Contractors who build partition walls need a wall-panel installation robot: a self-driven machine that picks up one aerated-concrete panel, carries it, turns it upright and sets it on a marked line. Today four people do this by hand and get hurt. One worker will steer the machine by radio while a helper spreads mortar.

It works indoors on new floors, among dust, wet mortar and some rain, with no mains cable and no oil on the floor. Floors are not quite level, so the panel must be brought plumb. Nothing may stand where the panel's foot comes down. Dusty, porous panels must stay held if power fails.

It is a middle-priced machine: cost matters, but less than safe handling. The maker is a plate and welding shop with general machining. There is no money for casting or pressing tools, and any forming moulds must be simple and few.

| Need | Target or limit |
|---|---|
| Yearly volume | 40 |
| Payload | 600 kg |
| Panels | 3 to 6 m long, 600 mm wide, 100 to 200 mm thick, long edges grooved |
| Pick-up | panel standing on edge on 100 mm bearers |
| Setting | panel upright, foot on the floor, held at mid-length |
| Sideways adjustment with the machine standing | at least 120 mm each way |
| Travel speed | 0.5 m/s |
| Ramp, load carried low | 8° |
| Gap in the floor | 40 mm |
| Working time per charge | 8 h at a mean of 1.1 kW |
| Size without panel, lowered | 2.5 m long, 1.35 m wide, 2.6 m high |
| Mass without panel | 1200 kg |
| Safety functions | ISO 13849-1, PL d |

# The design

**What the panel asks**

A 6 m panel on its foot has its middle at 3.0 m. A panel on edge on bearers has it at 0.4 m. I set the grip's range at 395 to 3205 mm. The panel weighs 600 × 9.81 = 5.9 kN. Gripped 200 mm off centre, it twists with 1.2 kN m.

**A load ahead of the wheels**

1. *Ballast, not front legs.* A 100 mm panel's centre lies 605 mm ahead of the front axle. Legs reaching under it would stand in the mortar. Eight steel slabs (291 kg), 1298 mm behind that axle, give 3.7 kN m against the panel's 3.6. The price is mass.

2. *Four wheels that all drive and steer.* The panel lies across the front. A machine with one steered axle would swing 6 m of panel at every correction; this one moves sideways, along the panel.
   - At the point of tipping, a front wheel carries (1407 + 600)/2 = 1004 kg. The 250 × 76 polyurethane tyre is rated 1250 kg.
   - The 8° ramp asks 2007 × 9.81 × sin 8° × 0.125/4 = 86 N m per wheel; the drive gives 140. Leaving a 40 mm gap asks 9.8 kN × 0.020 = 196 N m, of a 270 peak.
   - Turning on the spot asks about 0.6 × 9.8 kN × 0.076/√8 = 158 N m; steering gives 220.
   - Three gears lift the reducer to 305 mm, above the tyre. The motor then rises through the slewing ring on the steering axis.

**Reaching 3 m from a low machine**

3. *A two-part mast with chains.* A one-piece mast would pass 3 m, against the 2.6 m limit. Here a cylinder lifts the stage 1405 mm, and two leaf chains double that at the carriage. The force is (2 × 828 + 115) × 9.81 = 17.4 kN, with 228 kg of head; the cylinder gives 20.

4. *Electric cylinders.* Hydraulics would be smaller, but can leak on finished floors.

5. *Channels with rollers inside.* Posts are 110 × 50 × 10 channels in S355. The carriage's roller rows stand 215 mm apart. A moment of 4.6 kN m puts 4.6/0.215/2 = 10.7 kN on each roller, rated 28. Side thrust runs on replaceable 450 HB strips.

6. *A pitching mast.* It leans 5° forward to plumb the panel and 30° back to carry it. With the grip at 1285 mm, 30° brings the panel's centre from 605 to 136 mm ahead of the front axle. The worst pose, full lift and 30° back, asks an estimated 9.5 kN m. One 20 kN strut on a 0.6 m arm gives 12. Even all 9.5 kN m on the two posts (2 × 56.6 cm³) makes 84 MPa; S355 yields at 355.

**Holding dusty concrete**

7. *Jaws on the long edges, not suction.* Suction leaks on a porous face and fails with its pump. Each jaw presses with 2.5 times the panel's weight, 14.7 kN. At a friction of 0.4, two edges hold 11.8 kN, twice the weight, so 0.2 would just do; the friction of dusty panels has to be measured before release. Self-locking screws keep the grip without power. On a 100 mm panel, rocking shoes bear on both sides of the groove: 14.7 kN/(2 × 72 × 100 mm²) = 1.0 MPa. A level panel adds its weight on the lower jaw: 1.4 MPa, on concrete that crushes at 3.5.

8. *Turn and shift.* A worm slewing drive turns the clamp ±95° from level, with 1300 N m against the 1.2 kN m above. A ball screw shifts it ±150 mm with 1.4 kN; a side slope of 8° asks 1.1.

**Power and stopping**

9. *Supply.* Two 48 V, 130 Ah batteries hold 12.5 kWh; the shift takes 1.1 × 8 = 8.8. Two of 100 Ah would hold 9.6, but last only 7.0 h once aged to 80%.

10. *A separate safety controller.* It reads load cells in the chains, a load pin in the strut's foot, tilt, speeds and four floor-edge sensors. At 4.6 kN m about the trunnions it stops lifting, forward pitch and travel. The jaws open only when the cells read an empty head, the wheels stand and two keys are held.

11. *Cables.* Only two power leads and one signal cable climb to the carriage, over a sheave beside the chains, so they move as the chains do. Each wheel motor's cable is a three-turn spiral round the steering axis. The jaw cables hang in a loop and pass through the slewing drive.

**Making 40 a year**

- Chassis, mast, stage, carriage and clamp: laser-cut S355 plate and sawn sections, welded. Seats are machined after welding, so weld distortion does not reach rings, rails or slewing drive.
- Gear legs: milled from 6061, with bearing seat, idler pin and dowel holes in one set-up.
- Axles turned from 42CrMo4; gears hobbed from 16MnCr5 and case hardened.
- Skirts, decks and hump: 1.5 and 2 mm steel sheet, laser cut and folded or rolled.
- Rounded ends: vacuum-formed ABS, three shapes for five covers.
- Bought: servos, reducers, cylinders, bearings, rails, chains, tyres, slewing drive, batteries, switchgear.

**Assembly and service**

1. Weld, machine and coat the frames.
2. Fit ballast, switchgear and its rain roof.
3. Build the four wheel modules and bolt them under the chassis; add the steering gearmotors.
4. Screw in the tracks and shim the rollers. Fit load cells, chains and lift cylinder to the mast. Run carriage into stage and stage into mast, with end stops after each, then fit chain rollers and cap.
5. Lower the mast, with its self-aligning bearings, onto the chassis and pin the strut.
6. Fit slide, slewing drive and clamp.
7. Fit batteries and drivers, lay cables, set zeros, calibrate the load sensors and close the covers.

Side hatches open to batteries, drivers, main switch and charge socket. The hump slides off after two screws.

**Check against the brief**

- *40 a year:* met; the only forming moulds are those for the three cover shapes. *Price:* not costed; bought parts and shop hours have to be added up before release.
- *600 kg:* the drives meet it. Stability is to be tested; I estimate 1.9 times the tipping moment with a 100 mm panel and the mast upright, and 1.5 in the worst pose that the moment limit allows. At full lift, 600 kg may lean forward only about 2.1°, or 1.4° if 200 mm thick.
- *Panels and setting height:* height met, 3205 mm against 3000. Setting a panel against its neighbour is missed: the claws stand outside the edges, so it comes down about 90 mm away. Nobody may push 600 kg that stands loose: before the design is released, the claws and fixed stops beside the neighbour must give way to a grip that leaves that edge free, so that the robot closes the joint itself and holds the panel until its head is wedged. That grip is not in the model yet; its form and its hold without power have to be worked out and tested. On a 200 mm panel the shoes press 50 mm behind the middle of the edge; that grip is to be tested.
- *Pick-up:* met on a flat floor, by only 5 mm: 395 mm against 400. Where the floor falls towards the panel, leaning the mast 1° forward lowers the grip by another 525 × sin 1° = 9 mm. At pick-up height the lower jaw can open only part way before it meets the floor. The robot cannot pick from the bare floor or a flat stack.
- *Sideways adjustment:* met, 150 mm each way against 120.
- *0.5 m/s:* met (4.0 rad/s × 0.125 m = 0.50 m/s) with the grip under 1.5 m and less than 3.5 kN m at the trunnions. A full load must lean back; upright it travels at 0.15 m/s.
- *Ramp:* drive torque met. Tipping is estimated at 11° with the grip at 1285 mm, but 5.5° at full lift, so high lifts need a level floor. To be tested. At 4.6 kN m the safety controller stops travel until the mast leans back or the load comes down. With the panel downhill, 600 kg at full lift reaches that at about 2.1°, or 1.4° if 200 mm thick; on the 8° ramp it does so even with the grip at 1285 mm if the mast is upright, so a full load must lean back there.
- *40 mm gap:* met on peak torque; whether the floor-edge sensors let the robot cross a deep gap of that width is to be tested. The wheels are unsprung, and kerbs need a ramp. Whether the frame twists enough to keep all four on an uneven floor has to be worked out; if not, one axle must rock.
- *8 h:* met by calculation, also when aged. At 80% of their capacity, and with a tenth in reserve, the batteries give 12.5 × 0.8 × 0.9 = 9.0 kWh against 8.8. Their cases, 520 × 280 × 226 mm, leave 8 mm under the driver shelves. Against two of 100 Ah they cost some 27 kg.
- *Size:* met, about 2.20 × 1.21 × 2.32 m, aerial included, against 2.5 × 1.35 × 2.6.
- *1200 kg:* missed. I estimate 1407 kg, 17% over, and the ballast is the main reason. Taking 207 kg out of it would cost 2.6 of its 3.7 kN m: can the buyer accept the excess?
- *PL d:* designed for; to be validated.
- *Plumb:* the range is there, 5° past upright for both mast and clamp, though a full load held high limits the mast's forward lean as above; how finely they stop is to be tested.
- *Dust, mortar and rain:* not shown. The body's ten drivers and the safety controller are IP65, and a roof covers the switchgear. The vehicle controller, converter, contactor, fuse block, shunt regulator, bus blocks, batteries, motors and the head's drivers still need a rating, and the ball screw a cover.

design.py (build123d, millimetres) builds the pieces and their assembly, and ends with product, the parts list, where each made piece names the folder of its shop programs. Its other words: bodies: what moves as one, the first standing still; joins: how the copies of a body hold; joints: a tree, each at 0 in the pose drawn; loops: pins that close a linkage; couples: gears, screws, belts and cables; rolls: how it runs on the floor; springs: their two ends; cables: drawn only; order: each copy with the way it comes from, and how far; show: about six seconds of the product at work; along: threaded on before the wire is fixed; carries: the load of its use; yearly: how many are made in a year; spec: the ratings, loads, sizes and flows of such a product; drives: what moves each axis; tools: tool points with their payload; tolerances: datums, sizes and fits that matter, by piece. Part 1 of 5:

FILE: design.py
"""Wall-panel installation robot: four steered wheels, a pitching two-part mast, and a shifting, turning clamp."""

import math
from collections import defaultdict

from build123d import *


X, Y, Z = Vector(1, 0, 0), Vector(0, 1, 0), Vector(0, 0, 1)
SIDES = (-1, 1)
CUT = Mode.SUBTRACT

# Screws: pitch, clearance hole, head, key, counterbore, countersink (ISO 273, ISO 4762, ISO 10642)
PITCH = {3: 0.5, 4: 0.7, 5: 0.8, 6: 1, 8: 1.25, 10: 1.5, 12: 1.75, 14: 2, 16: 2}
CLEAR = {3: 3.4, 4: 4.5, 5: 5.5, 6: 6.6, 8: 9, 10: 11, 12: 13.5, 14: 15.5, 16: 17.5}
HEAD = {3: 5.5, 4: 7, 5: 8.5, 6: 10, 8: 13, 10: 16, 12: 18, 14: 21, 16: 24}
KEY = {3: 2.5, 4: 3, 5: 4, 6: 5, 8: 6, 10: 8, 12: 10, 14: 12}
COUNTERBORE = {6: 11, 8: 15}
SINK = 2.24
CLINCH_HOLE, WASHER_M6 = 8.7, (6.4, 12, 1.6)
PRESS, PIN_PRESS, HEAVY_PRESS = 0.03, 0.04, 0.06  # interference of dowels and bearing rings, of the idler pin, and of bushes and the wheel gear
SLIP, PIN_POSITION = 0.03, 0.025  # play of a pressed pin in the piece that goes over it, and the zone that the axes of its two holes lie in
EDGE_BREAK, FINGER_D = 0.3, 12  # cut edges of plate and sheet that a hand meets are broken, also in holes that a finger enters
LOCK_WASHER = {6: (6.5, 10.8, 1.8), 10: (10.7, 16.6, 2.5)}  # DIN 25201 pairs, under the screws that turn; all other screws get thread locker

# Body
HALF_L, HALF_W, CORNER_R = 800, 600, 30
SKIRT_T, SKIRT_LOW, ARCH_Z, BELT_Z, SKIRT_SEAM = 2, 138, 240, 440, 745
FLANGE_W, RIM_IN = 36, 20
SIDE_ARCH, REAR_ARCH = (485, 535), (390, 450)
NOTCH_X, NOTCH_Z = (345, 405), 177
DECK_Z, DECK_T, SHOULDER_Y, SHOULDER_R, COVER_SEAM, SEAM = 635, 1.5, 490, 32, 600, 2
END_X, END_R, END_T, STRAP_UP = 720, 130, 4.5, 70
BRIM = 2
WELL_X, WELL_Y = -415, 266
HATCH_HALF, HATCH_LOW, HATCH_SLOPE = 310, 190, 188
HINGE_X, HINGE_W, HINGE_AXIS, HINGE_NECK = (-220, 0, 220), 60, (12, -8.5), (22, 26)
HINGE_SCREWS, HINGE_EAR, HINGE_STOP, CLINCH_H = [(s * 38, 7) for s in SIDES], 8, 2.7, 4
LEDGE_HALF, LEDGE_Y, LEDGE_LOW = (298, 328), (-7.5, 17), -165  # under the hatch's three seams on the shoulder
HATCH_SEAL_T, HATCH_PROUD = 2, 1.4  # the foam as cut, and as the shut hatch squeezes it
HATCH_JOINT_X = (-240, 0, 240)
HANDLE, HANDLE_X, LOCK_X, LOCK_Z, LOCK_D = (110, 42), -18, -111, 228, 20
LATCH_SCREWS, EARTH_SCREW, DOOR_SCREW = (-87, 50), (-630, 410), (-280, 218)
SILL_Z = (172, 202)
HUMP_Y, HUMP_Z, HUMP_FRONT, HUMP_REAR = 235, 760, (60, 230), (365, 165)
HUMP_SLOT, HUMP_WINDOW = (100, 56), (-125, 480, 185)
HUMP_STUDS_X, HUMP_STUD_Y, HUMP_SLIDE, HUMP_SCREW = (60, 420), 215, 15, (-160, 135)
STUD_NECK, STUD_HEAD, STUD_SHANK = 5, 9.5, 10
AERIALS, LAMP_AT, START_AT, STOP_AT = [(260, -165), (115, 165)], (310, -65), (295, 55), (295, 120)
BUTTON_D, AERIAL_D = 22, 12
SIDE_SCREWS_X, END_SIDE_SCREW_X, END_SCREWS_Y = (495, 565), 680, (360, 510)
SKIRT_FOOT_X, TAIL_FOOT_X, TAIL_FOOT_Y = (-220, 0, 220), 782, (-200, 0, 200)
DECK_SCREWS_Y = (30, 250)
SLOPE = math.degrees(math.atan2(HALF_W + BRIM - SHOULDER_Y, DECK_Z - BELT_Z))
END_SLOPE = math.degrees(math.atan2(HALF_L + BRIM - END_X, DECK_Z - BELT_Z))

# Chassis
FLOOR_Z, FLOOR_T, FRAME_X, FRAME_Y = SKIRT_LOW + SKIRT_T, 4, 790, 594
WEB_Y, WEB_T, PAD_T = 270, 10, 15
PAD_TOP = BELT_Z - SKIRT_T
PAD_Z, FLOOR_TOP = PAD_TOP - PAD_T, FLOOR_Z + FLOOR_T
BAY_X, BAY_T, BULKHEAD_X, BULKHEAD_T = 430, 8, (-360, 525), (10, 25)
TAIL_T = 12
DECK_SCREWS_X = [x + t / 2 for x, t in zip(BULKHEAD_X, BULKHEAD_T)]
WALL_SCREWS = [(x, 405) for x in (-760, -610, -460)]
TRAY_X, TRAY_SCREWS_X, TRAY_T = (-345, 85), (-320, 60), 6
SHELF_X, SHELF_Y, SHELF_SCREWS = 460, (290, 550), [(448, 305), (448, 535)]
SHELF_HOLE, DRAINS_X = (-335, 345, 70), (130, 480)
ROOF_X, ROOF_Y, ROOF_T, ROOF_HIGH, ROOF_SCREW, ROOF_POST, ROOF_POST_H = (60, 92), 240, 2, 610, (150, 623), (76, 200), 120
# Glands in the bulkhead: where each cable from the mast comes in
GLAND_Z, BULKHEAD_WAYS = 560, {"lift": -232, "inclinometer": -180, "signal": -145, "minus": -110, "plus": -75, "left cell": -22, "right cell": 13, "beacon": 115, "whip": 150}
GLAND_PITCH, GLAND_L, LIFT_CABLE_D, LIFT_GLAND, LIFT_PLUG_D = 1.5, 25, 20, 32, 28
DRIVER_X, DRIVER_Y, DRIVER = (-220, -110, 0, 110, 220), 440, (45, 120, 95)
BUS_Y, BUS = 308, (500, 26, 30)
BATTERY, BATTERY_Y, BATTERY_EARS = (520, 280, 226), 430, (274, 90)
BEARER = (280, 40, 60, 4)
SLAB, SLAB_X, SLAB_BOLT_Y, SLABS, TIE_ROD_L = (220, 530, 40), 663, 170, 8, 370
# A floor sensor hangs in each corner of the skirt, on the diagonal through the steering axis; its lens is just clear of the skirt's edge
FLOOR_SENSOR, FLOOR_SENSOR_EARS, FLOOR_SENSOR_LENS, FLOOR_SENSOR_PLUG = (44, 42, 26), 14, (18, 3), (10, 10)
FLOOR_SENSOR_Z, SENSOR_ANGLE = ARCH_Z + FLOOR_SENSOR[1] / 2, 45
SENSOR_R, SENSOR_BRACKET, SENSOR_WAY_R, SENSOR_WAY_D, SENSOR_SCREWS = 150, (50, 36, 3), 172, 13, 16
# Switchgear on the tray: middle, size, and where its sockets stand on its top
GEAR = {
    "Main fuse": ((-270, -150), (90, 40, 40), {"in": (-32, 0), "out": (10, 8), "logic": (32, -8)}),
    "Contactor": ((-270, 60), (70, 60, 70), {"in": (0, -18), "left": (-22, -18), "right": (0, 18), "coil": (24, -18)}),
    "Converter": ((-130, -185), (110, 80, 40), {"plus": (-35, 20), "minus": (-35, -20), "relay": (0, 20), "controller": (35, 20)}),
    "Shunt regulator": ((-130, 185), (110, 80, 60), {"bus": (35, 0)}),
    "Stop relay": ((-130, 0), (110, 200, 60), {
        "inclinometer": (-40, -80), "head": (-40, -48), "left cell": (-40, -16), "right cell": (-40, 16), "coil": (-40, 48), "receiver": (-40, 80),
        "front left": (-12, -80), "supply": (0, -48), "load pin": (0, -16), "pilot": (0, 16), "stop": (0, 48), "front right": (-12, 80),
        "rear left": (14, -80), "left": (40, -64), "controller": (40, -10), "right": (40, 64), "rear right": (14, 80)}),
    "Safety receiver": ((-270, 185), (80, 60, 35), {"relay": (25, -15), "aerial": (25, 15)}),
    "Controller": ((25, 0), (100, 240, 55), {
        "supply": (-28, -100), "relay": (-28, -10), "beacon": (-28, 70), "whip": (-28, 100), "aerial": (28, -108), "lamp": (28, -64), "start": (28, 64)}),
}
DRIVER_SOCKETS = {"power": (0, -45), "in": (14, -10), "out": (-8, -10), "motor": (0, 20), "switch": (0, 45)}
BUS_SOCKETS = {**{x: (x, 0) for x in DRIVER_X}, "minus": (-190, 0), "plus": (-165, 0), "link": (-140, 0), "aside": (-80, 0), "feed": (-55, 0), "return": (-30, 0)}
SERVICE_AT, SERVICE, SERVICE_SOCKETS = (-282, 495), (60, 70, 45), {"near": (-20, -25), "out": (0, -25), "far": (20, -25), "charge": (-23, -9)}  # behind each hatch
SOCKET = (14, 8)
EAR = 9

# Wheel module; along the axle, z runs outward from the joint between leg and cover
WHEEL_X, WHEEL_Y, TYRE_D, TYRE_W, RIM_D, TREADS = 635, 445, 250, 76, 200, 30
AXLE_Z = TYRE_D / 2
LEG_Y, LEG_R, LEG_T, LEG_CHAMFER, LEG_COVER_T = 50, 92, 45, 30, 8
CAP_D, CAP_T, CAP_PCD, CAP_RECESS = 92, 8, 76, (45, 3)
LEG_SCREWS = [(s * 75, y) for s in SIDES for y in (-33, 33)] + [(0, -82)]
LEG_SEAT = 12
BRACE_X, BRACE_T, BRACE_TOE, BRACE_LOW, BRACE_SCREWS_Y = 75, 15, 75, 120, (135, 200)
BRACE_SCREWS = [(s * BRACE_X, y) for s in SIDES for y in BRACE_SCREWS_Y]
LEG_DOWEL_D, LEG_DOWELS = 8, [(s * 70, 168) for s in SIDES]
LEG_BOLTS_X, LEG_BOLTS_Z = (-66, -33, 33, 66), 22
MODULE, WHEEL_TEETH, IDLER_TEETH, PINION_TEETH, GEAR_Z, BACKLASH = 2.5, 56, 34, 20, (2, 22), 0.1
IDLER_Y = MODULE * (WHEEL_TEETH + IDLER_TEETH) / 2
PINION_Y = IDLER_Y + MODULE * (IDLER_TEETH + PINION_TEETH) / 2
CASE_DEPTH, CASE_R, CASE_NECK, CASE_RELIEF = 24, 74.5, 47.5, (34, 36)
OUTER_BEARING, OUTER_BEARING_Z = (30, 55, 17), 26  # ISO 355 size 32006
INNER_BEARING, INNER_BEARING_Z = (35, 62, 18), -24  # ISO 355 size 32007
SEAL_Z, SEAL_W, HUB_Z, HUB_D, GEAR_SEAT_D = -35, 7, (-78, -38), 30, 36
HOUSING_D, HOUSING_FLANGE, HOUSING_PCD, DISH_D = 72, (104, 10), 88, 170
IDLER_PIN, NEEDLE_D, PIN_SEAT, DOWEL_SEAT = (20, 40), 26, 34, 11
REDUCER_PILOT, REDUCER_SCREWS, WHEEL_REDUCTION = 50, 27, 25
DRIVE_SPLINE, STEER_SPLINE = (18, 22, 5), (16, 20, 4)  # ISO 14, six teeth: bore, outside, tooth
SPLINE_ROOM = 0.05  # the hubs are hardened after broaching, so their grooves are wider than the tooth: H11 of ISO 14
DRIVE_HUB, STEER_HUB = ((bore, d, tooth + SPLINE_ROOM) for bore, d, tooth in (DRIVE_SPLINE, STEER_SPLINE))
GEAR_KEY, HUB_KEY = (10, 8, 20), (8, 7, 32)  # DIN 6885 form A
WASHER_T, BEARING_SHIM = 4, 0.5  # the shim is picked to preload the taper bearings
STEER_MODULE, RING_TEETH, STEER_TEETH, STEER_REDUCTION = 2, 120, 20, 35
STEER_R = STEER_MODULE * (RING_TEETH + STEER_TEETH) / 2
RING_H, RING_STEP, RING_BORE, RING_RACE, RING_PCD, STEER_FACE = 35, 7, 120, 176, (146, 205), 22
PLATE_D, PLATE_T, STEER_SCREWS, STOP_PINS, RING_SPIGOT = 230, 15, 33, (51, 129), (128, 4)
RING_SEAT, REDUCER_SEAT = (177, 2), (110, 1)  # diameter and depth of the faces that are milled into the welded chassis
BAND_D, BAND_PRESS = 210, 0.09  # the tyre's steel band is sold 0.25 under the rim's size, and is drawn as the press stretches it
COIL_R, COIL_TURNS, CLIP_REACH, CLIP_T = 75, 3, 15, 1.5  # of the wheel motor's cable
RING_Z = PAD_Z - RING_H - RING_STEP
LEG_TOP = RING_Z - PLATE_T - AXLE_Z
STEER_RANGE = 135

# Mast
MAST_X, MAST_Y, MAST_TOP, POST = -715, 236, 2100, (110, 50, 10)
PILLOW, PILLOW_Y, PILLOW_H, PILLOW_HOLES, PIVOT_D, INSERT_SPAN, INSERT_SCREW = (116, 54), 300, 49.2, 42, 40, (-19, 30), 22  # bearing unit UCPA208
PIVOT_Z = PAD_TOP + PILLOW_H
FOOT_Z, FOOT_T, TRUNNION_FLANGE, TRUNNION_NECK = 138, 30, (90, 15), (50, 40)
COLLARS, COLLAR_X = {"Lower": (1085, 100), "Upper": (1815, 80)}, -600
COLLAR_T, COLLAR_SIDE_T = {"Lower": 25, "Upper": 20}, {"Lower": 15, "Upper": 20}  # the upper collar alone holds the posts' tops together against the thrust rollers
STRUT_EYE, STRUT_FOOT, STRUT_PIN_D, STRUT_EYE_W, LUG_R, LUG_T, LUG_REACH = (-530, 1130), (480, 312), 25, 40, 32, 15, 45
STRUT_L = math.dist(STRUT_EYE, STRUT_FOOT)
STRUT_ANGLE = math.degrees(math.atan2(STRUT_EYE[1] - STRUT_FOOT[1], STRUT_FOOT[0] - STRUT_EYE[0]))
STRUT_BARREL, STRUT_ROD_D, STRUT_SCREW_R, PIN_FLANGE_T = (95, 730), 60, 21, 6
STAGE_Z, STAGE_SIDE, STAGE_GUIDES_Z = (620, 2375), 180, (705, 1070)
STAGE_FRONT, STAGE_REAR = MAST_X - POST[0] / 2, MAST_X + POST[0] / 2
# Combined rollers run between the posts' flanges, and their thrust rollers on hard tracks on the webs; each shim is picked to the welded width
GUIDE_D, GUIDE_RING, GUIDE_HUB, GUIDE_PLATE, GUIDE_HOLES, GUIDE_SHIM, THRUST_PLAY = POST[0] - 2 * POST[2] - 0.5, (14, 39), 50, (80, 116, 10), (28, 47), 1, 0.1
GUIDE_REACH = MAST_Y - POST[2] - STAGE_SIDE
TRACK, TRACK_OFFSET, TRACK_SCREW_X, TRACK_SCREWS, TRACK_END = (35, 4), 5.5, 14, 6, 15  # the screws stand beside the thrust roller's path
MAST_TRACK_Z, STAGE_TRACK_Z = (240, 2050), (670, 2330)
END_STOP, END_STOP_SCREWS = (88, 20), 18
HEAD_BAR_T, CHEEK_T, CHEEK_X, STAGE_TOP, CAP_SHEET = 30, 15, (-775, -632), 2490, 3
WEB_HALF, WEB_SHEET, WEB_HOLE_D, WEB_HOLE_PITCH, WEB_HOLE_ROWS, WEB_HOLES_Y, WEB_HOLE_TOP = 160, 2, 12, 45, 35, (-20, 20, 75), 2300
WEB_ARCH = (85, 90, 60)  # half width, height and corner radius of the arch over the lift cylinder's gear case
ROLLER_X, ROLLER_D, ROLLER_TREAD, ROLLER_BORE, ROLLER_L = (-750, -660), 72, 64, 46, 326
ROLLER_BEARING = (25, 52, 15)  # ISO 15 size 6205
CHAIN_Y, CHAIN_PITCH, CHAIN_H, CHAIN_W, CHAIN_LINKS = 38, 12.7, 12, 18, 53  # ISO 4347 leaf chain LH0844, on a tread of five pitches
CHAIN_R, KEEPER_GAP = (ROLLER_TREAD + CHAIN_H) / 2, 3  # the cap lies nearer to the chains than their grooves are deep
CHAIN_X, ROLLER_Z = (ROLLER_X[0] - CHAIN_R, ROLLER_X[1] + CHAIN_R), STAGE_TOP - KEEPER_GAP - CHAIN_H / 2 - CHAIN_R
CAP_X = [x + s * (CHAIN_H / 2 + KEEPER_GAP + CAP_SHEET) for s, x in zip(SIDES, CHAIN_X)]
CAP_SCREWS_X, CAP_TONGUE, WHIP_AT, WHIP_LEAN, BEACON_AT = (-755, -655), 60, (-705, 125), 17, (-35, 2466)
TROUGH_Y, TROUGH_WALLS, TROUGH_T, TROUGH_Z, TROUGH_SCREWS_Y, TROUGH_SCREWS_Z = (-130, -62), (42, 16), 2, (640, 2345), -117, (700, 1100, 1500, 1900, 2300)
LIFT_BARREL, LIFT_TOP, LIFT_ROD_D, LIFT_SCREWS = 90, 1900, 50, [(s * 35, t * 68) for s in SIDES for t in SIDES]
ANCHOR_T, ANCHOR_Y, ANCHOR_Z, ANCHOR_ROOT_R, CELL_D, CELL_SPAN = 15, 54, 1175, 8, 28, (14, 79)
TILT_SENSOR_Z, LOAD_PIN_PLUG = 570, (14, 16)

# The head's three feed cables run beside the chains, over a sheave of ten cable diameters' radius
FEED_Y, FEED_D, FEED_PITCH, COMB, COMB_SCREWS, COMB_SQUEEZE = -82, 8, 11, (50, 15, 13), 20, 0.3
SHEAVE_X, SHEAVE_R, SHEAVE_W, SHEAVE_HUB, SHEAVE_PIN_D, HANGER = sum(CHAIN_X) / 2, (CHAIN_X[1] - CHAIN_X[0]) / 2, 38, (50, 2), 20, (80, 10)
SHEAVE_D, SHEAVE_TREAD = 2 * SHEAVE_R + FEED_D + 2, 2 * SHEAVE_R - FEED_D
SHEAVE_Z = STAGE_Z[1] - KEEPER_GAP - SHEAVE_D / 2
SLIDER, SLIDER_RANGE, SLIDER_BOLTS, FEED_SPRING = (16, 16), (-15, 20), 9, (1.2, 11, 16, 77, 55)  # spring: wire, outside, coils, free and fitted length
STOP_SLEEVE = (6.2, 8, FEED_SPRING[-1] - SLIDER_RANGE[1])
SLIDER_X, SLIDER_Z = CHAIN_X[1] + (FEED_D + SLIDER[0]) / 2, ANCHOR_Z - SLIDER_RANGE[0] + SLIDER[1] / 2

# Carriage; across the mast, heights from the grip's middle
GRIP_Z, BEAM, BEAM_T, TAIL, FINGER_GAP = 1285, (585, 140), 10, (200, -250), 25  # gap to the covers: ISO 13854
BEAM_X = -HALF_L - BRIM - FINGER_GAP
CARRIAGE_GUIDES_Z, CARRIAGE_ANCHOR_Z, FEED_WINDOW, GUSSET = (-150, 65), -70, (100, (-215, -140)), (120, 45, 10)
CARRIAGE_SIDE = STAGE_SIDE - POST[2] - GUIDE_REACH
BEAM_SLOTS, BEAM_HOLES, BEAM_SLOT_Z = (-355, 355, 430), (-443, -393), 60
BOX_Y, BOX_Z, BOX_DEPTH, BOX_WALL, LID_T, GASKET_T, GASKET_SQUEEZE = (-572, -252), (140, 236), 46, 10, 2, 2, 0.3
HEAD_LAMPS_Y, HEAD_LAMP_Z, HEAD_LAMP_D, POWER_LAMP_AT = (-496, -428, -360, -292), 215, 16, (-292, 167)
BOARD, BOARD_AT, BOARD_LIFT, BOARD_WAY_D = (286, 56, 1.6), (-412, 184), 20, 6
BOARD_WAY_AT = (BOARD_AT[0] - POWER_LAMP_AT[0], POWER_LAMP_AT[1] - BOARD_AT[1])
BOARD_HOLES = [(x, y) for x in (-138, -26, 42, 138) for y in (-23, 23)]
BOARD_TERMINALS, TERMINAL_HOLE = {"plus": (-40, -7), "minus": (-10, -7), "turn plus": (-101, 12), "turn minus": (-117, 1)}, 5.3
TURN_FUSE_AT, FUSE_PEG = (-100, 0), ((-1.25, -6.4), 2.4)
BOX_WAYS = {"shift": -338, "plus": -372, "minus": -402, "signal": -432, "lower jaw": -468, "upper jaw": -506, "sensor": -540}
BOX_TOP_WAY, BOX_WAY_H, PLUG_Y, LAMP_PLUG_Y, POWER_PLUG_AT = -315, BOARD_LIFT + 8, 17, 17, (-280, 176)
SIGNAL_PLUG_ASIDE = 11.5  # of each servo's signal plug, from its cable's gland
FEED_COMB_AT, LOOP_COMB_AT, SLIDE_COMB_AT, SHIFT_LOOP = (-418, -20), (-505, -20), (-45, -153), 300
RAIL, RAIL_PITCH, BLOCK, BLOCK_HOLES, BLOCK_THREAD = (28, 26), 80, (60, 97, 45), 20, 10  # ISO 12090 size 30
SEAT, SEAT_Z, CROSS_RAIL_L, SLIDE_BLOCKS_Y = (40, 12), 100, 640, 110
SCREW_D, SCREW_LEAD, SCREW_H, SUPPORT_Y, SUPPORT_HOLES = 20, 5, 32, (-108, 312), 24
SEAT_SHOULDER, SUPPORT_SEAT, SUPPORT_W, SUPPORT_SEATS_Y = 3, (25, 76), 64, (*SUPPORT_Y, 360)
SUPPORT_H = SCREW_H - SEAT[1]  # rails and screw stand on one plane
NUT_Y, NUT_D, NUT_PCD, NUT_HOUSING, NUT_SCREWS_Z = 95, 36, 47, (84, 50, 40), 33  # DIN 69051-5 nut, hole pattern 1
MOTOR_FLANGE_Y, MOTOR_FLANGE_T, MOTOR_PILOT, MOTOR_HOLES = 385, 10, 50, 24.75  # IEC 60 mm servo flange
SLIDE, SLIDE_BORE = (290, 360, 20), 130
SLIDE_X = BEAM_X - BEAM_T - SEAT[1] - BLOCK[2]
TURN_SCREWS = [(y, s * z) for s in SIDES for y, z in ((-80, 150), (0, 160), (80, 150))]
TURN_H, TURN_PCD, TURN_RATIO, TURN_REDUCTION, WORM_Y, WORM_DEPTH, WORM_ENDS, WORM_FLANGE, WORM_SCREWS = 92, 170, 72, 20, -155, 46, (-135, 235), 100, 41

# Clamp; u along the panel, v across it
TURNED, PANEL = 13.3, (4760, 600, 100)
CLAMP_X, CLAMP, FACE_PAD, FACE_PAD_U = -1174, (1040, 580, 6), (70, 430, 10), 480
HUB_TUBE, HUB_FLANGE, SPINE = (220, 6), (235, 15), (260, 60, 4)
HUB_BORE, HUB_SPIGOT = 118, (SLIDE_BORE - 0.08, 3)
HUB_L = SLIDE_X - SLIDE[2] - TURN_H - HUB_FLANGE[1] - CLAMP_X
PANEL_Z = -CLAMP[2] - FACE_PAD[2] - PANEL[2] / 2
JAW_U, JAW_V, JAW_H, CLAW_T, CLAW_R, FINGER_ROOT = 400, 205, 40, 25, 32, 36
CLAW_PIN_D, JAW_BUSH, JAW_PLAY = 22, (25, 12, 2), 1
JAW_TUBE, JAW_TUBE_AT, DRAIN_D, FINGER_HOLE = (60, 4), (24, -59), 28, ((-55, -132), 10)
CRANK, JAW_PIN_D, JAW_CYLINDER_V, RIB_T, RIB_R, JAW_SHUT, JAW_OPEN = (80, -35), 16, 145, 8, 30, -4, 55
EAR_ROOT_R = 30  # where the jaw cylinder's thrust bends each rib's ear
JAW_BARREL, JAW_ROD_D, JAW_ROD_L, JAW_EYE_R = (66, 245), 30, 160, 19
SHOE, SHOE_AT, PAD_SHEET = (96, 100, 8), PANEL_Z - JAW_H, 8
SHOE_PIVOT, SHOE_GAP, SHOE_ROCK, SHOE_LUG_T = 20, 4, 4.6, 10  # each shoe rocks on a pin behind its back until it meets the finger
SQUEEZE = 0.4  # of each jaw's pad
SHOE_BACK = JAW_V - PANEL[1] / 2 - PAD_SHEET - SHOE[2] + SQUEEZE
FINGER, SHOE_PIN = SHOE_BACK - SHOE_GAP, (SHOE_AT, SHOE_BACK - SHOE_PIVOT)
JAW_L = JAW_CYLINDER_V + JAW_V - CRANK[1]
STOP_U, STOP_T, STOP_ROOT, STOP_FINGER, SOLE, SOLE_Z, SOLE_SCREWS = 485, 12, 44, 140, (60, 208), -116, (0, 70)
STOP_V = PANEL[1] / 2 + PAD_SHEET + SHOE[2]
RANGE_SENSOR_AT = (-150, 170)
TOOLING_V = 180  # four holes hold the clamp plate while its edges are broken; the edge stops and the face pads cover them


# ---------------------------------------------------------------- features that many pieces share


def polar(r, angle):
    return r * math.cos(math.radians(angle)), r * math.sin(math.radians(angle))


def circle_of(pcd, count, first=0):
    return [polar(pcd / 2, first + 360 * k / count) for k in range(count)]


def square_of(a, b=None):
    return [(s * a, t * (b or a)) for s in SIDES for t in SIDES]


def level(spots, z):
    return [(x, y, z) for x, y in spots]


def rail_holes(length):
    return [-length / 2 + RAIL_PITCH * (k + 0.5) for k in range(length // RAIL_PITCH)]


def outline(*corners, mode=Mode.ADD):
    """A closed outline in the open sketch; a third number rounds that corner."""
    points, edges, ends = [Vector(c[0], c[1]) for c in corners], [], []
    for k, corner in enumerate(corners):
        here, radius = points[k], corner[2] if len(corner) > 2 else 0
        back, on = (points[k - 1] - here).normalized(), (points[(k + 1) % len(points)] - here).normalized()
        half = math.radians(back.get_angle(on)) / 2
        reach = radius / math.tan(half)
        ends.append((here + back * reach, here + on * reach))
        if radius:
            edges.append(Edge.make_three_point_arc(ends[-1][0], here + (back + on).normalized() * (radius / math.sin(half) - radius), ends[-1][1]))
    edges += [Edge.make_line(a[1], b[0]) for a, b in zip(ends, ends[1:] + ends[:1]) if (a[1] - b[0]).length > 1e-6]
    add(Face(Wire.combine(edges)[0]), mode=mode)


def both_sides(*corners):
    """The corners of an outline that is symmetric about the y axis, from those of its right half."""
    return [*corners, *[(-c[0], *c[1:]) for c in reversed(corners)]]


def window(xs, ys, radius):
    outline(*[(x, y, radius) for x, y in ((xs[0], ys[0]), (xs[1], ys[0]), (xs[1], ys[1]), (xs[0], ys[1]))], mode=CUT)


def strip(corners, t):
    """The section of bent sheet: one skin runs through the corners (x, y, inside radius), the metal lies on its left."""
    points, near, far = [Vector(c[0], c[1]) for c in corners], [], []
    ways = [(b - a).normalized() for a, b in zip(points, points[1:])]
    for k, here in enumerate(points):
        come, go = ways[max(k - 1, 0)], ways[min(k, len(ways) - 1)]
        across = Z.cross(come + go) * (t / (1 + come.dot(go)))
        radii = (0, 0) if len(corners[k]) < 3 else (corners[k][2] + t, corners[k][2])[:: 1 if come.cross(go).Z > 0 else -1]
        near.append((here.X, here.Y, radii[0]))
        far.append((here.X + across.X, here.Y + across.Y, radii[1]))
    outline(*near, *reversed(far))


def block(xs, ys, zs, mode=Mode.ADD):
    with Locations(tuple(sum(span) / 2 for span in (xs, ys, zs))):
        Box(*(abs(b - a) for a, b in (xs, ys, zs)), mode=mode)


def rods(d, spots, way, length, mode=Mode.ADD):
    with Locations(*[Plane(spot, z_dir=way) for spot in spots]):
        Cylinder(d / 2, length, align=(Align.CENTER, Align.CENTER, Align.MIN), mode=mode)


def rod(d, start, way, length, mode=Mode.ADD):
    rods(d, [start], way, length, mode)


def holes(d, spots, way, depth):
    rods(d, spots, way, depth, CUT)


def through(d, spots, t):
    holes(d, level(spots, 0), Z, t)


def cones(d, spots, way, depth):
    with Locations(*[Plane(spot, z_dir=way) for spot in spots]):
        Cone(d / 2, 0, depth, align=(Align.CENTER, Align.CENTER, Align.MIN), mode=CUT)


def core_size(size):
    return round(size - PITCH[size] + 0.01, 1)


def tapped(size, spots, way, depth):
    """Blind threads, with the core hole two pitches deeper."""
    core, drilled = core_size(size), depth + 2 * PITCH[size]
    holes(size, spots, way, depth)
    holes(core, spots, way, drilled)
    cones(core, [Vector(spot) + way * drilled for spot in spots], way, 0.3 * core)


def reamed(d, spots, depth):
    """Blind seats along z, with the drill's point under them."""
    drilled = round(d) - (0.2 if d <= 13 else 0.25)
    holes(d, spots, Z, depth)
    holes(drilled, spots, Z, depth + 1)
    cones(drilled, [Vector(spot) + Z * (depth + 1) for spot in spots], Z, 0.18 * drilled)


def countersunk(size, spots, way, depth):
    holes(CLEAR[size], spots, way, depth)
    cones(SINK * size, spots, way, SINK * size / 2)


def counterbored(size, spots, way, depth, seat):
    holes(CLEAR[size], spots, way, depth)
    holes(COUNTERBORE[size], spots, way, seat)


def turned(*profile, mode=Mode.ADD):
    """A body of revolution about z from (diameter, z) corners; a third number chamfers that corner."""
    points, corners = [Vector(d / 2, z) for d, z, *_ in profile], []
    for k, here in enumerate(points):
        ways = [(points[(k + s) % len(points)] - here).normalized() for s in SIDES]
        corners += [here + way * profile[k][2] for way in ways] if len(profile[k]) > 2 else [here]
    with BuildSketch(Plane.XZ) as section:
        Polygon(*corners, align=None)
    revolve(section.sketch, Axis.Z, mode=mode)


def ring(bore, d, zs, mode=Mode.ADD):
    turned((bore, zs[0]), (d, zs[0]), (d, zs[1]), (bore, zs[1]), mode=mode)


def casing(side, start, way, length, across=X):
    """The square body of a servo or cylinder, with its corners cut off."""
    with BuildSketch(Plane(start, x_dir=across, z_dir=way)) as section:
        Rectangle(side, side)
        chamfer(section.vertices(), round(side / 9))
    extrude(section.sketch, length)


def teeth(module, count):
    """An involute wheel of 20 degrees in the open sketch, with a tooth on +x."""
    pitch, angle = module * count / 2, math.radians(20)
    base, tip, root = pitch * math.cos(angle), pitch + module, pitch - 1.25 * module
    involute = lambda r: math.sqrt(max(r * r / base**2 - 1, 0)) - math.acos(min(base / r, 1))
    half = lambda r: math.degrees((math.pi * module - 2 * BACKLASH) / (4 * pitch) + involute(pitch) - involute(r))
    foot, edges = max(base, root + 0.25 * module), []
    gap = 180 / count - half(foot) - math.degrees(0.2 * module / root)
    for k in range(count):
        at = 360 * k / count
        for s in SIDES:
            edges.append(Edge.make_three_point_arc(*(polar(r, at + s * half(r)) for r in (foot, (foot + tip) / 2, tip))))
            edges.append(Edge.make_line(polar(foot, at + s * half(foot)), polar(root, at + s * (180 / count - gap))))
        edges.append(Edge.make_three_point_arc(*(polar(tip, at + s * half(tip)) for s in (-1, 0, 1))))
        edges.append(Edge.make_three_point_arc(*(polar(root, at + 180 / count + s * gap) for s in (-1, 0, 1))))
    add(Face(Wire.combine(edges)[0]))


def key_height(bore, width):
    """From the axis to the floor of a hub's keyway, DIN 6885."""
    return bore / 2 + {6: 2.8, 8: 3.3, 10: 3.3}[width]


def keyway(bore, width, zs):
    block((0, key_height(bore, width)), (-width / 2, width / 2), zs, CUT)


def key_floor(d, key):
    return d / 2 - {6: 3.5, 8: 4, 10: 5}[key[0]]


def key_seat(d, key, z, mode=CUT):
    """A round-ended key, or its seat, in the side of a shaft along z."""
    with BuildSketch(Plane((key_floor(d, key), 0, z), x_dir=Z, z_dir=X)) as slot:
        SlotOverall(key[2], key[0])
    extrude(slot.sketch, key[1], mode=mode)


def spline(size, zs, mode=Mode.ADD):
    """Six straight-sided teeth round a core along z, ISO 14."""
    core, d, width = size
    with BuildSketch(Plane.XY.offset(zs[0])) as section:
        for angle in (0, 60, 120):
            Rectangle(d + 1, width, rotation=angle)
        Circle(d / 2, mode=Mode.INTERSECT)
        Circle(core / 2)
    extrude(section.sketch, zs[1] - zs[0], mode=mode)


def hexagon(flats, z, height, mode=Mode.ADD):
    with BuildSketch(Plane.XY.offset(z)) as section:
        RegularPolygon(flats / 2, 6, major_radius=False)
    extrude(section.sketch, height, mode=mode)


def break_edges(sheet, t, size):
    """Chamfers outline and openings along both skins of the open part, a sheet of thickness t; a size of 0 leaves it as the laser cuts it."""
    normals = defaultdict(list)
    for face in sheet.faces():
        for edge in face.edges():
            normals[edge].append(face.normal_at(edge @ 0.5))
    if size:
        sharp = [edge for edge, ways in normals.items() if ways[0].dot(ways[-1]) < 0.9 and edge.length > 1.01 * t]
        chamfer([edge for edge in sharp if not edge.is_closed or round(2 * edge.radius) >= FINGER_D], size)


def along(y):
    """For a plate drawn in x and z: its back lies at y, and it grows toward -y."""
    return Pos(0, y, 0) * Plane.XZ.location


def across(x):
    """For a plate drawn in y and z: its back lies at x, and it grows toward +x."""
    return Pos(x, 0, 0) * Plane.YZ.location


def flank(side, y, t):
    """A plate drawn in x and z, on the left (-1) or right (1), from y outward."""
    return along(-y if side < 0 else y + t)


def pointing(spot, way, x_dir=None):
    return Plane(spot, x_dir=x_dir, z_dir=way).location


# ---------------------------------------------------------------- standard parts


def make_cap_screw(size, length):
    with BuildPart() as p:
        turned((0, -length), (size, -length, min(0.12 * size, 0.6)), (size, 0), (HEAD[size], 0), (HEAD[size], size, 0.1 * size), (0, size))
        hexagon(KEY[size], 0.45 * size, size, CUT)
    return p.part


def make_button_screw(size, length):
    d, height = {3: 5.7, 4: 7.6, 5: 9.5, 6: 10.5}[size], 0.55 * size
    with BuildPart() as p:
        turned((0, -length), (size, -length, 0.5), (size, 0), (d, 0), (d, 0.15 * height), (0.78 * d, 0.68 * height), (0.48 * d, height), (0, height))
        hexagon(0.62 * size, 0.3 * height, size, CUT)
    return p.part


def make_sunk_screw(size, length):
    with BuildPart() as p:
        turned((0, -length), (size, -length, 0.5), (size, -(SINK - 1) * size / 2), (SINK * size, 0), (0, 0))
        hexagon(0.62 * size, -0.4 * size, size, CUT)
    return p.part


def make_set_screw(size, length):
    with BuildPart() as p:
        turned((0, -length), (size, -length, 0.6), (size, 0), (0, 0))
        hexagon(size / 2, -0.6 * size, size, CUT)
    return p.part


def make_threaded_rod(size, length):
    with BuildPart() as p:
        turned((0, -length), (size, -length, 0.6), (size, 0), (0, 0))
    return p.part


def make_nut(size, flats, height):
    with BuildPart() as p:
        hexagon(flats, 0, height)
        through(size, [(0, 0)], height)
    return p.part


def make_lock_nut(size, flats, height, top):
    with BuildPart() as p:
        hexagon(flats, 0, height)
        turned((0, height), (0.94 * flats, height), (0.8 * flats, top), (0, top))
        through(size, [(0, 0)], top)
    return p.part


def make_washer(bore, d, t):
    with BuildPart() as p:
        ring(bore, d, (0, t))
    return p.part


def make_dowel(d, length):
    with BuildPart() as p:
        turned((0, 0), (d, 0, d / 10), (d, length, d / 10), (0, length))
    return p.part


def make_key(width, height, length):
    with BuildPart() as p:
        with BuildSketch():
            SlotOverall(length, width)
        extrude(amount=height)
    return p.part


def make_clinch_nut():
    with BuildPart() as p:
        turned((6, -0.9), (CLINCH_HOLE, -0.9), (CLINCH_HOLE, 0), (11, 0), (11, CLINCH_H), (6, CLINCH_H))
    return p.part


def make_e_clip():
    with BuildPart() as p:
        with BuildSketch():
            Circle(11.5)
            Circle(6, mode=CUT)
            outline((2.6, -5.4), (12, -6.5), (12, 6.5), (2.6, 5.4), mode=CUT)
        extrude(amount=1.3)
    return p.part


def make_bearing_ring(size, outer):
    bore, d, width = size
    with BuildPart() as p:
        race = bore + 0.38 * (d - bore)
        ring(*((race + 0.1, d) if outer else (bore, race)), (0, width))
    return p.part


def make_taper_ring(size, cup):
    """Cone with its rollers, or cup; the cone's thick end is at z = 0."""
    bore, d, width = size
    with BuildPart() as p:
        if cup:
            turned((d - 5, 4), (d, 4), (d, width, 0.8), (d - 11, width))
        else:
            turned((bore, 0, 0.8), (bore + 11, 0), (bore + 11, 2), (d - 7, 2), (d - 5.1, 4), (d - 10.2, width - 2), (bore + 6, width - 2), (bore + 6, width), (bore, width))
    return p.part


def make_flanged_bush(bore, d, length, flange):
    """Turned bronze, ISO 4379; the flange lies under z = 0."""
    seat = d + HEAVY_PRESS
    with BuildPart() as p:
        turned((bore + 0.06, -flange, 0.5), (d + 10, -flange), (d + 10, 0), (seat, 0), (seat, length, 0.5), (bore + 0.06, length, 0.5))
    return p.part


def make_gland(size, flats):
    """Cable gland, EN 62444; its thread lies under z = 0."""
    with BuildPart() as p:
        turned((0, -8), (size, -8), (size, 0), (0.95 * size, 0), (0.95 * size, GLAND_L), (0, GLAND_L))
        hexagon(flats, 0, 3.5)
        turned((0, 5.5), (flats + 2.2, 5.5), (flats + 2.2, 19), (0.95 * size, GLAND_L), (0, GLAND_L))
        holes(size - 8, [(0, 0, -8)], Z, GLAND_L + 8)
    return p.part


def make_spacer(size, flats, length):
    """Hexagon spacer, male under z = 0 and female at the top."""
    with BuildPart() as p:
        hexagon(flats, 0, length)
        rod(size, (0, 0, 0), -Z, 6)
        holes(size, [(0, 0, length)], -Z, 2 * size)
    return p.part


def make_grommet(bore, hole, wall):
    """From the outside of its wall inward."""
    with BuildPart() as p:
        turned((bore, -wall - 2), (hole + 4, -wall - 2, 1), (hole + 4, -wall), (hole, -wall), (hole, 0), (hole + 6, 0), (hole + 6, 3, 1), (bore, 3))
    return p.part


def make_cable_clip():
    """Rubber-lined P-clip about its screw, for a 10 mm cable along x."""
    with BuildPart() as p:
        block((-6.5, 6.5), (-CLIP_REACH, 7), (0, CLIP_T))
        rod(14, (-6.5, -CLIP_REACH, 7), X, 13)
        holes(10, [(-6.5, -CLIP_REACH, 7)], X, 13)
        through(CLEAR[6], [(0, 0)], CLIP_T)
    return p.part


# ---------------------------------------------------------------- chassis weldment


def make_floor():
    bay, web = BAY_X + BAY_T, WEB_Y + WEB_T
    half = [(BULKHEAD_X[0], WEB_Y, 5), (-bay, WEB_Y), (-bay, FRAME_Y, 5), (bay, FRAME_Y, 5), (bay, web + 8, 10), (FRAME_X, web + 8, 5)]
    with BuildPart() as p:
        with BuildSketch():
            outline(*half, *[(c[0], -c[1], *c[2:]) for c in reversed(half)])
            for side in SIDES:
                window((-200, 200), (side * 350, side * 510), 30)
            for xs in ((-310, -130), (-80, 80)):
                window(xs, (-200, 200), 40)
            with Locations(*[(x, 0) for x in DRAINS_X]):  # for rain from the roof and the strut
                Circle(12, mode=CUT)
        extrude(amount=FLOOR_T)
        through(CLEAR[16], [(SLAB_X, s * SLAB_BOLT_Y) for s in SIDES], FLOOR_T)
        through(5, [(x, s * (HALF_W - RIM_IN)) for x in SKIRT_FOOT_X for s in SIDES] + [(TAIL_FOOT_X, y) for y in TAIL_FOOT_Y], FLOOR_T)
    return p.part


def make_side_web():
    with BuildPart() as p:
        with BuildSketch():
            outline((-BAY_X - BAY_T - 10, FLOOR_TOP), (FRAME_X, FLOOR_TOP), (FRAME_X, PAD_Z), (-FRAME_X, PAD_Z), (-FRAME_X, ARCH_Z, 10))
            for xs in ((-290, -60), (-10, 190), (240, 390), (590, 740)):
                window(xs, (FLOOR_TOP + 60, PAD_Z - 65), 35)
            window((-670, -490), (ARCH_Z + 35, PAD_Z - 65), 35)
        extrude(amount=WEB_T)
        through(6, WALL_SCREWS, WEB_T)
        tapped(6, [(x, PAD_Z, WEB_T / 2) for x in TRAY_SCREWS_X], -Y, 12)
    return p.part


def make_bay_wall():
    with BuildPart() as p:
        with BuildSketch():
            outline((0, FLOOR_TOP), (FRAME_Y - WEB_Y - WEB_T - 6, FLOOR_TOP), (FRAME_Y - WEB_Y - WEB_T - 6, PAD_Z), (0, PAD_Z))
            window((110, 240), (FLOOR_TOP + 70, PAD_Z - 90), 40)
        extrude(amount=BAY_T)
    return p.part


def bulkhead(t, windows):
    top = DECK_Z - DECK_T
    with BuildSketch() as plate:
        outline(*both_sides((WEB_Y, FLOOR_TOP), (WEB_Y, PAD_Z), (WEB_Y - 6, PAD_Z + 6), (WEB_Y - 6, top, 5)))
        for ys, zs in windows:
            window(ys, zs, 30)
    extrude(plate.sketch, t)
    tapped(6, [(s * y, top, t / 2) for y in DECK_SCREWS_Y for s in SIDES], -Y, 12)


def gland_size(way):
    return LIFT_GLAND if way == "lift" else 16


def make_bulkhead():
    """It shuts the switchgear off from the mast's well."""
    t = BULKHEAD_T[0]
    with BuildPart() as p:
        bulkhead(t, [((s * 50, s * 225), (FLOOR_TOP + 50, PAD_Z - 45)) for s in SIDES])
        for way, y in BULKHEAD_WAYS.items():
            through(gland_size(way), [(y, GLAND_Z)], t)
        through(5, [(s * ROOF_SCREW[0], ROOF_SCREW[1]) for s in SIDES], t)
    return p.part


def make_strut_bulkhead():
    """Thick, for the strut's 20 kN."""
    with BuildPart() as p:
        bulkhead(BULKHEAD_T[1], [((35 - WEB_Y, WEB_Y - 35), (PAD_Z + 10, DECK_Z - DECK_T - 30))])
    return p.part


def make_tail_plate():
    with BuildPart() as p:
        with BuildSketch():
            outline(*both_sides((WEB_Y, FLOOR_TOP), (WEB_Y, PAD_Z)))
            with Locations(*[(y, FLOOR_TOP) for y in TAIL_FOOT_Y]):  # drains, over the tips of the skirt's screws
                Circle(12, mode=CUT)
        extrude(amount=TAIL_T)
    return p.part


RIM_SCREWS = [(x, HALF_W - RIM_IN) for x in (*SIDE_SCREWS_X, END_SIDE_SCREW_X)] + [(HALF_L - RIM_IN, y) for y in END_SCREWS_Y]
STEER_AT = polar(STEER_R, 225)
ZERO_AT = (0, RING_PCD[1] / 2)
PILLOW_SCREWS = [(s * PILLOW_HOLES - MAST_X, PILLOW_Y) for s in SIDES]
SENSOR_BRACKET_SCREWS = [(SENSOR_WAY_R, s * SENSOR_SCREWS) for s in SIDES]


def make_wheel_pad():
    """Drawn for the rear right corner about the steering axis; turned half round, it is the front left one. Its seats are cut after welding, all four rings' in one plane."""
    own = lambda spots: [(x - WHEEL_X, y - WHEEL_Y) for x, y in spots]
    x0, x1, y0, y1 = BAY_X - WHEEL_X, FRAME_X + 4 - WHEEL_X, WEB_Y - WHEEL_Y, FRAME_Y - WHEEL_Y
    with BuildPart() as p:
        with BuildSketch():
            outline((x0, y0), (x1, y0, 5), (x1, y1, CORNER_R), (x0, y1, 5))
        extrude(amount=PAD_T)
        through(RING_SPIGOT[0], [(0, 0)], PAD_T)  # with the reducer's pilot it sets the steering gears' centres
        holes(RING_SEAT[0], [(0, 0, 0)], Z, RING_SEAT[1])
        holes(REDUCER_SEAT[0], [(*STEER_AT, PAD_T)], -Z, REDUCER_SEAT[1])
        through(CLEAR[8], circle_of(RING_PCD[0], 6), PAD_T)
        through(REDUCER_PILOT, [STEER_AT], PAD_T)
        through(CLEAR[14], own(PILLOW_SCREWS), PAD_T)
        through(6, [(STEER_AT[0] + x, STEER_AT[1] + y) for x, y in square_of(STEER_SCREWS)] + own(SHELF_SCREWS), PAD_T)
        through(10 - PRESS, [polar(RING_PCD[1] / 2, -a) for a in STOP_PINS], PAD_T)
        through(12, [ZERO_AT], PAD_T)
        through(CLEAR[6], own(RIM_SCREWS), PAD_T)
        through(SENSOR_WAY_D, [polar(SENSOR_WAY_R, SENSOR_ANGLE)], PAD_T)
        through(5, [tuple(Vector(spot).rotate(Axis.Z, SENSOR_ANGLE))[:2] for spot in SENSOR_BRACKET_SCREWS], PAD_T)
    return p.part


def make_mirrored_wheel_pad():
    return mirrored(make_wheel_pad())


def make_sensor_bracket():
    """About the steering axis, along x; it stands clear of the circle that the wheel sweeps."""
    width, flange, t = SENSOR_BRACKET
    with BuildPart() as p:
        with BuildSketch(Plane.XZ):
            strip([(SENSOR_R + flange, PAD_Z), (SENSOR_R, PAD_Z, t), (SENSOR_R, ARCH_Z + 2)], t)
        extrude(amount=width / 2, both=True)
        holes(SENSOR_WAY_D, [(SENSOR_WAY_R, 0, PAD_Z)], -Z, t)
        holes(CLEAR[5], level(SENSOR_BRACKET_SCREWS, PAD_Z), -Z, t)
        holes(4, [(SENSOR_R, s * FLOOR_SENSOR_EARS, FLOOR_SENSOR_Z) for s in SIDES], X, t)
    return p.part

def make_strut_lug():
    with BuildPart() as p:
        with BuildSketch():
            outline((LUG_REACH, -LUG_R), (LUG_REACH, LUG_R), (-LUG_R, LUG_R, LUG_R), (-LUG_R, -LUG_R, LUG_R))
        extrude(amount=LUG_T)
        through(STRUT_PIN_D, [(0, 0)], LUG_T)
        through(6, [(s * STRUT_SCREW_R, 0) for s in SIDES], LUG_T)
    return p.part


def make_battery_bearer():
    length, w, h, wall = BEARER
    with BuildPart() as p:
        with BuildSketch(Plane.YZ):
            RectangleRounded(w, h, wall + 2)
            RectangleRounded(w - 2 * wall, h - 2 * wall, 2, mode=CUT)
        extrude(amount=length / 2, both=True)
        holes(6, [(s * BATTERY_EARS[1], 0, h / 2) for s in SIDES], -Z, wall)
    return p.part


def make_counterweight():
    with BuildPart() as p:
        with BuildSketch():
            RectangleRounded(SLAB[0], SLAB[1], 15)
        extrude(amount=SLAB[2])
        through(CLEAR[16], [(0, s * SLAB_BOLT_Y) for s in SIDES], SLAB[2])
    return p.part


# ---------------------------------------------------------------- wheel module


def leg_outline():
    outline((LEG_R, LEG_TOP), (-LEG_R, LEG_TOP), (-LEG_R, -LEG_R, LEG_R), (LEG_R, -LEG_R, LEG_R))


def make_gear_leg():
    with BuildPart() as p:
        with BuildSketch():
            leg_outline()
        extrude(amount=LEG_T)
        chamfer(p.faces().sort_by(Axis.Z)[-1].edges().sort_by(Axis.Y)[:-1], LEG_CHAMFER)
        with BuildSketch():  # room for the three gears
            Circle(CASE_R)
            outline((CASE_NECK, 0), (CASE_NECK, PINION_Y + 31, CASE_NECK), (-CASE_NECK, PINION_Y + 31, CASE_NECK), (-CASE_NECK, 0))
        extrude(amount=CASE_DEPTH, mode=CUT)
        holes(CASE_RELIEF[0], [(0, PINION_Y, 0)], Z, CASE_RELIEF[1])
        reamed(IDLER_PIN[0] + SLIP, [(0, IDLER_Y, 0)], PIN_SEAT)
        through(OUTER_BEARING[1] - PRESS, [(0, 0)], LEG_T)
        reamed(LEG_DOWEL_D + SLIP, level(LEG_DOWELS, 0), DOWEL_SEAT)
        counterbored(6, level(LEG_SCREWS, LEG_T), -Z, LEG_T, LEG_T - LEG_SEAT)
        counterbored(8, level(BRACE_SCREWS, LEG_T), -Z, LEG_T, LEG_T - LEG_SEAT)
        tapped(5, level(circle_of(CAP_PCD, 6), LEG_T), -Z, 11)
        tapped(10, [(x, LEG_TOP, LEG_BOLTS_Z) for x in LEG_BOLTS_X], -Y, 23)
    return p.part


def make_leg_cover():
    with BuildPart() as p:
        with BuildSketch():
            leg_outline()
        extrude(amount=LEG_COVER_T)
        through(HOUSING_D, [(0, 0)], LEG_COVER_T)
        through(IDLER_PIN[0] - PIN_PRESS, [(0, IDLER_Y)], LEG_COVER_T)
        through(REDUCER_PILOT, [(0, PINION_Y)], LEG_COVER_T)
        through(LEG_DOWEL_D - PRESS, LEG_DOWELS, LEG_COVER_T)
        through(6, LEG_SCREWS + circle_of(HOUSING_PCD, 6), LEG_COVER_T)
        through(CLEAR[8], BRACE_SCREWS, LEG_COVER_T)
        countersunk(6, [(x, PINION_Y + y, LEG_COVER_T) for x, y in square_of(REDUCER_SCREWS)], -Z, LEG_COVER_T)
    return p.part


def make_axle_cap():
    spigot, d = LEG_T - OUTER_BEARING_Z - OUTER_BEARING[2] - BEARING_SHIM, OUTER_BEARING[1]
    with BuildPart() as p:
        turned((0, CAP_RECESS[1] - spigot), (CAP_RECESS[0], CAP_RECESS[1] - spigot), (CAP_RECESS[0], -spigot), (d - 0.08, -spigot, 0.5), (d - 0.08, 0), (CAP_D, 0, 0.5), (CAP_D, CAP_T, 1.5), (0, CAP_T))
        countersunk(5, level(circle_of(CAP_PCD, 6), CAP_T), -Z, CAP_T)
    return p.part


def make_axle_housing():
    d, face, back = INNER_BEARING[1] - PRESS, -LEG_COVER_T, -LEG_COVER_T - HOUSING_FLANGE[1]
    with BuildPart() as p:
        turned((d, -2, 1), (HOUSING_D - 0.04, -2, 0.8), (HOUSING_D - 0.04, face), (HOUSING_FLANGE[0], face, 0.5), (HOUSING_FLANGE[0], back, 1), (HOUSING_D, back),
               (HOUSING_D, SEAL_Z - 1, 1), (d, SEAL_Z - 1, 1), (d, SEAL_Z + SEAL_W), (d - 8, SEAL_Z + SEAL_W), (d - 8, INNER_BEARING_Z), (d, INNER_BEARING_Z))
        holes(CLEAR[6], level(circle_of(HOUSING_PCD, 6), face), -Z, HOUSING_FLANGE[1])
    return p.part


GEAR_KEY_Z, HUB_KEY_Z = (GEAR_Z[0] + OUTER_BEARING_Z) / 2, sum(HUB_Z) / 2
AXLE_END, AXLE_COLLAR = OUTER_BEARING_Z + OUTER_BEARING[2] - 1, INNER_BEARING_Z + INNER_BEARING[2]
AXLE_SEATS = {INNER_BEARING[0] + 0.015: (HUB_Z[1], AXLE_COLLAR), GEAR_SEAT_D + HEAVY_PRESS: (GEAR_Z[0], OUTER_BEARING_Z), OUTER_BEARING[0] + 0.015: (OUTER_BEARING_Z, AXLE_END)}


def make_axle():
    (inner, gear, outer), tip = AXLE_SEATS, HUB_Z[0] + 1
    with BuildPart() as p:
        turned((0, tip), (HUB_D - 0.03, tip, 1), (HUB_D - 0.03, HUB_Z[1]), (inner, HUB_Z[1], 0.8), (inner, AXLE_COLLAR), (44, AXLE_COLLAR, 0.5), (44, GEAR_Z[0], 0.5),
               (gear, GEAR_Z[0]), (gear, OUTER_BEARING_Z, 0.5), (outer, OUTER_BEARING_Z), (outer, AXLE_END, 1), (0, AXLE_END))
        key_seat(GEAR_SEAT_D, GEAR_KEY, GEAR_KEY_Z)
        key_seat(HUB_D, HUB_KEY, HUB_KEY_Z)
        tapped(10, [(0, 0, tip)], Z, 23)
    return p.part


def make_wheel_gear():
    end = OUTER_BEARING_Z - 0.1
    with BuildPart() as p:
        with BuildSketch(Plane.XY.offset(GEAR_Z[0])):
            teeth(MODULE, WHEEL_TEETH)
        extrude(amount=GEAR_Z[1] - GEAR_Z[0])
        rod(46, (0, 0, GEAR_Z[1]), Z, end - GEAR_Z[1])
        turned((0, GEAR_Z[0]), (GEAR_SEAT_D + 1, GEAR_Z[0]), (GEAR_SEAT_D, GEAR_Z[0] + 0.5), (GEAR_SEAT_D, end), (0, end), mode=CUT)
        keyway(GEAR_SEAT_D, GEAR_KEY[0], (0, end))
    return p.part


def make_idler_gear():
    seat = NEEDLE_D - PRESS
    with BuildPart() as p:
        with BuildSketch(Plane.XY.offset(GEAR_Z[0])):
            teeth(MODULE, IDLER_TEETH)
        extrude(amount=GEAR_Z[1] - GEAR_Z[0])
        rod(40, (0, 0, 0.2), Z, CASE_DEPTH - 0.4)
        turned((0, 0), (seat, 0), (seat, CASE_DEPTH - 1), (seat + 2, CASE_DEPTH), (0, CASE_DEPTH), mode=CUT)
    return p.part


def pinion(module, count, face, hub):
    with BuildPart() as p:
        with BuildSketch():
            teeth(module, count)
        extrude(amount=face)
        spline(hub, (0, face), CUT)
        cones(hub[0] + 1, [(0, 0, 0)], Z, (hub[0] + 1) / 2)
    return p.part


def make_drive_pinion():
    return pinion(MODULE, PINION_TEETH, GEAR_Z[1] - GEAR_Z[0], DRIVE_HUB)


def make_steering_pinion():
    return pinion(STEER_MODULE, STEER_TEETH, STEER_FACE, STEER_HUB)


def make_pinion_washer():
    return make_washer(CLEAR[6], 28, WASHER_T)


def make_hub_washer():
    return make_washer(CLEAR[10], 48, WASHER_T)


def make_rim():
    half, near, far = TYRE_W / 2, HUB_Z[1] + LEG_Y, HUB_Z[0] + LEG_Y
    with BuildPart() as p:
        turned((HUB_D, far, 0.5), (DISH_D, far), (DISH_D, -half, 1), (RIM_D, -half, 1), (RIM_D, half, 1), (DISH_D, half, 1), (DISH_D, near), (HUB_D, near, 0.5))
        keyway(HUB_D, HUB_KEY[0], (far, near))
    return p.part


def make_tyre_band():
    with BuildPart() as p:
        ring(RIM_D - BAND_PRESS, BAND_D, (-TYRE_W / 2, TYRE_W / 2))
    return p.part


def make_tyre():
    """Polyurethane, cast on its band; the tread grooves of the two halves are staggered, and each is open to its own side."""
    half = TYRE_W / 2
    with BuildPart() as p:
        turned((BAND_D, -half), (TYRE_D - 24, -half), (TYRE_D - 4, -half + 5), (TYRE_D, -half + 14), (TYRE_D, half - 14), (TYRE_D - 4, half - 5), (TYRE_D - 24, half), (BAND_D, half))
        for side in SIDES:
            with PolarLocations(TYRE_D / 2, TREADS, start_angle=(2 + side) * 90 / TREADS):
                with Locations((0, 0, side * half / 2)):
                    Box(10, 6, half, mode=CUT)
    return p.part


def make_steering_plate():
    with BuildPart() as p:
        ring(RING_BORE - 4, PLATE_D, (0, PLATE_T))
        through(8, circle_of(RING_PCD[1], 6), PLATE_T)
        countersunk(10, [(x, -LEG_Y - LEG_BOLTS_Z, PLATE_T) for x in LEG_BOLTS_X], -Z, PLATE_T)
    return p.part


def make_leg_brace():
    """Welded under the steering plate, it takes the leg's bending off the row of screws in its top edge; x runs inward from the leg's cover."""
    reach = LEG_Y - LEG_COVER_T + BRACE_TOE
    with BuildPart() as p:
        with BuildSketch():
            outline((0, LEG_TOP), (0, BRACE_LOW), (30, BRACE_LOW, 10), (reach, LEG_TOP - 15, 10), (reach, LEG_TOP))
        extrude(amount=BRACE_T)
        tapped(8, [(0, y, BRACE_T / 2) for y in BRACE_SCREWS_Y], X, 22)
    return p.part


def make_fixed_ring():
    top, race, spigot = RING_STEP + RING_H + RING_SEAT[1], RING_RACE - 0.1, RING_SPIGOT[0] - 0.08
    with BuildPart() as p:
        turned((RING_BORE, RING_STEP, 1), (race, RING_STEP), (race, 15), (race + 12, 21), (race, 27), (race, top, 1),
               (spigot, top), (spigot, top + RING_SPIGOT[1], 1), (RING_BORE, top + RING_SPIGOT[1], 1))
        holes(8, level(circle_of(RING_PCD[0], 6), top), -Z, 20)
    return p.part


def make_toothed_ring():
    with BuildPart() as p:
        with BuildSketch(Plane.XY.offset(RING_H - STEER_FACE)):
            teeth(STEER_MODULE, RING_TEETH)
        extrude(amount=STEER_FACE)
        rod(PLATE_D - 2, (0, 0, 0), Z, RING_H - STEER_FACE)
        turned((0, 0), (RING_RACE, 0), (RING_RACE, 15), (RING_RACE + 12, 21), (RING_RACE, 27), (RING_RACE, RING_H), (0, RING_H), mode=CUT)
        counterbored(8, level(circle_of(RING_PCD[1], 6), RING_H), -Z, RING_H, 9)
        rod(10, (0, -RING_PCD[1] / 2, RING_H), Z, 5)  # stop pin, which the zero switch also reads
    return p.part


WHEEL_MOTOR_Z = AXLE_Z + PINION_Y + 80
WHEEL_MOTOR_L, STEER_GEAR_L, STEER_MOTOR_L = 160, 80, 98
STEER_Z = PAD_TOP - REDUCER_SEAT[1]
STEER_REACH = STEER_Z - PAD_Z + RING_STEP


def make_wheel_reducer():
    """Right-angle reducer; the output face is z = 0, the motor stands on +y."""
    depth = LEG_Y - LEG_COVER_T
    with BuildPart() as p:
        casing(90, (0, 0, 0), -Z, 2 * depth)
        rod(REDUCER_PILOT - 0.03, (0, 0, 0), Z, 4)
        casing(80, (0, 30, -depth), Y, 50)
        holes(25, [(0, 0, 4)], -Z, 44)
        holes(6, level(square_of(REDUCER_SCREWS), 0), -Z, 14)
    return p.part


def servo_case(side, length):
    """On z = 0, with the cap of brake and encoder."""
    casing(side, (0, 0, 0), Z, length - 30)
    rod(side - 6, (0, 0, length - 30), Z, 30)
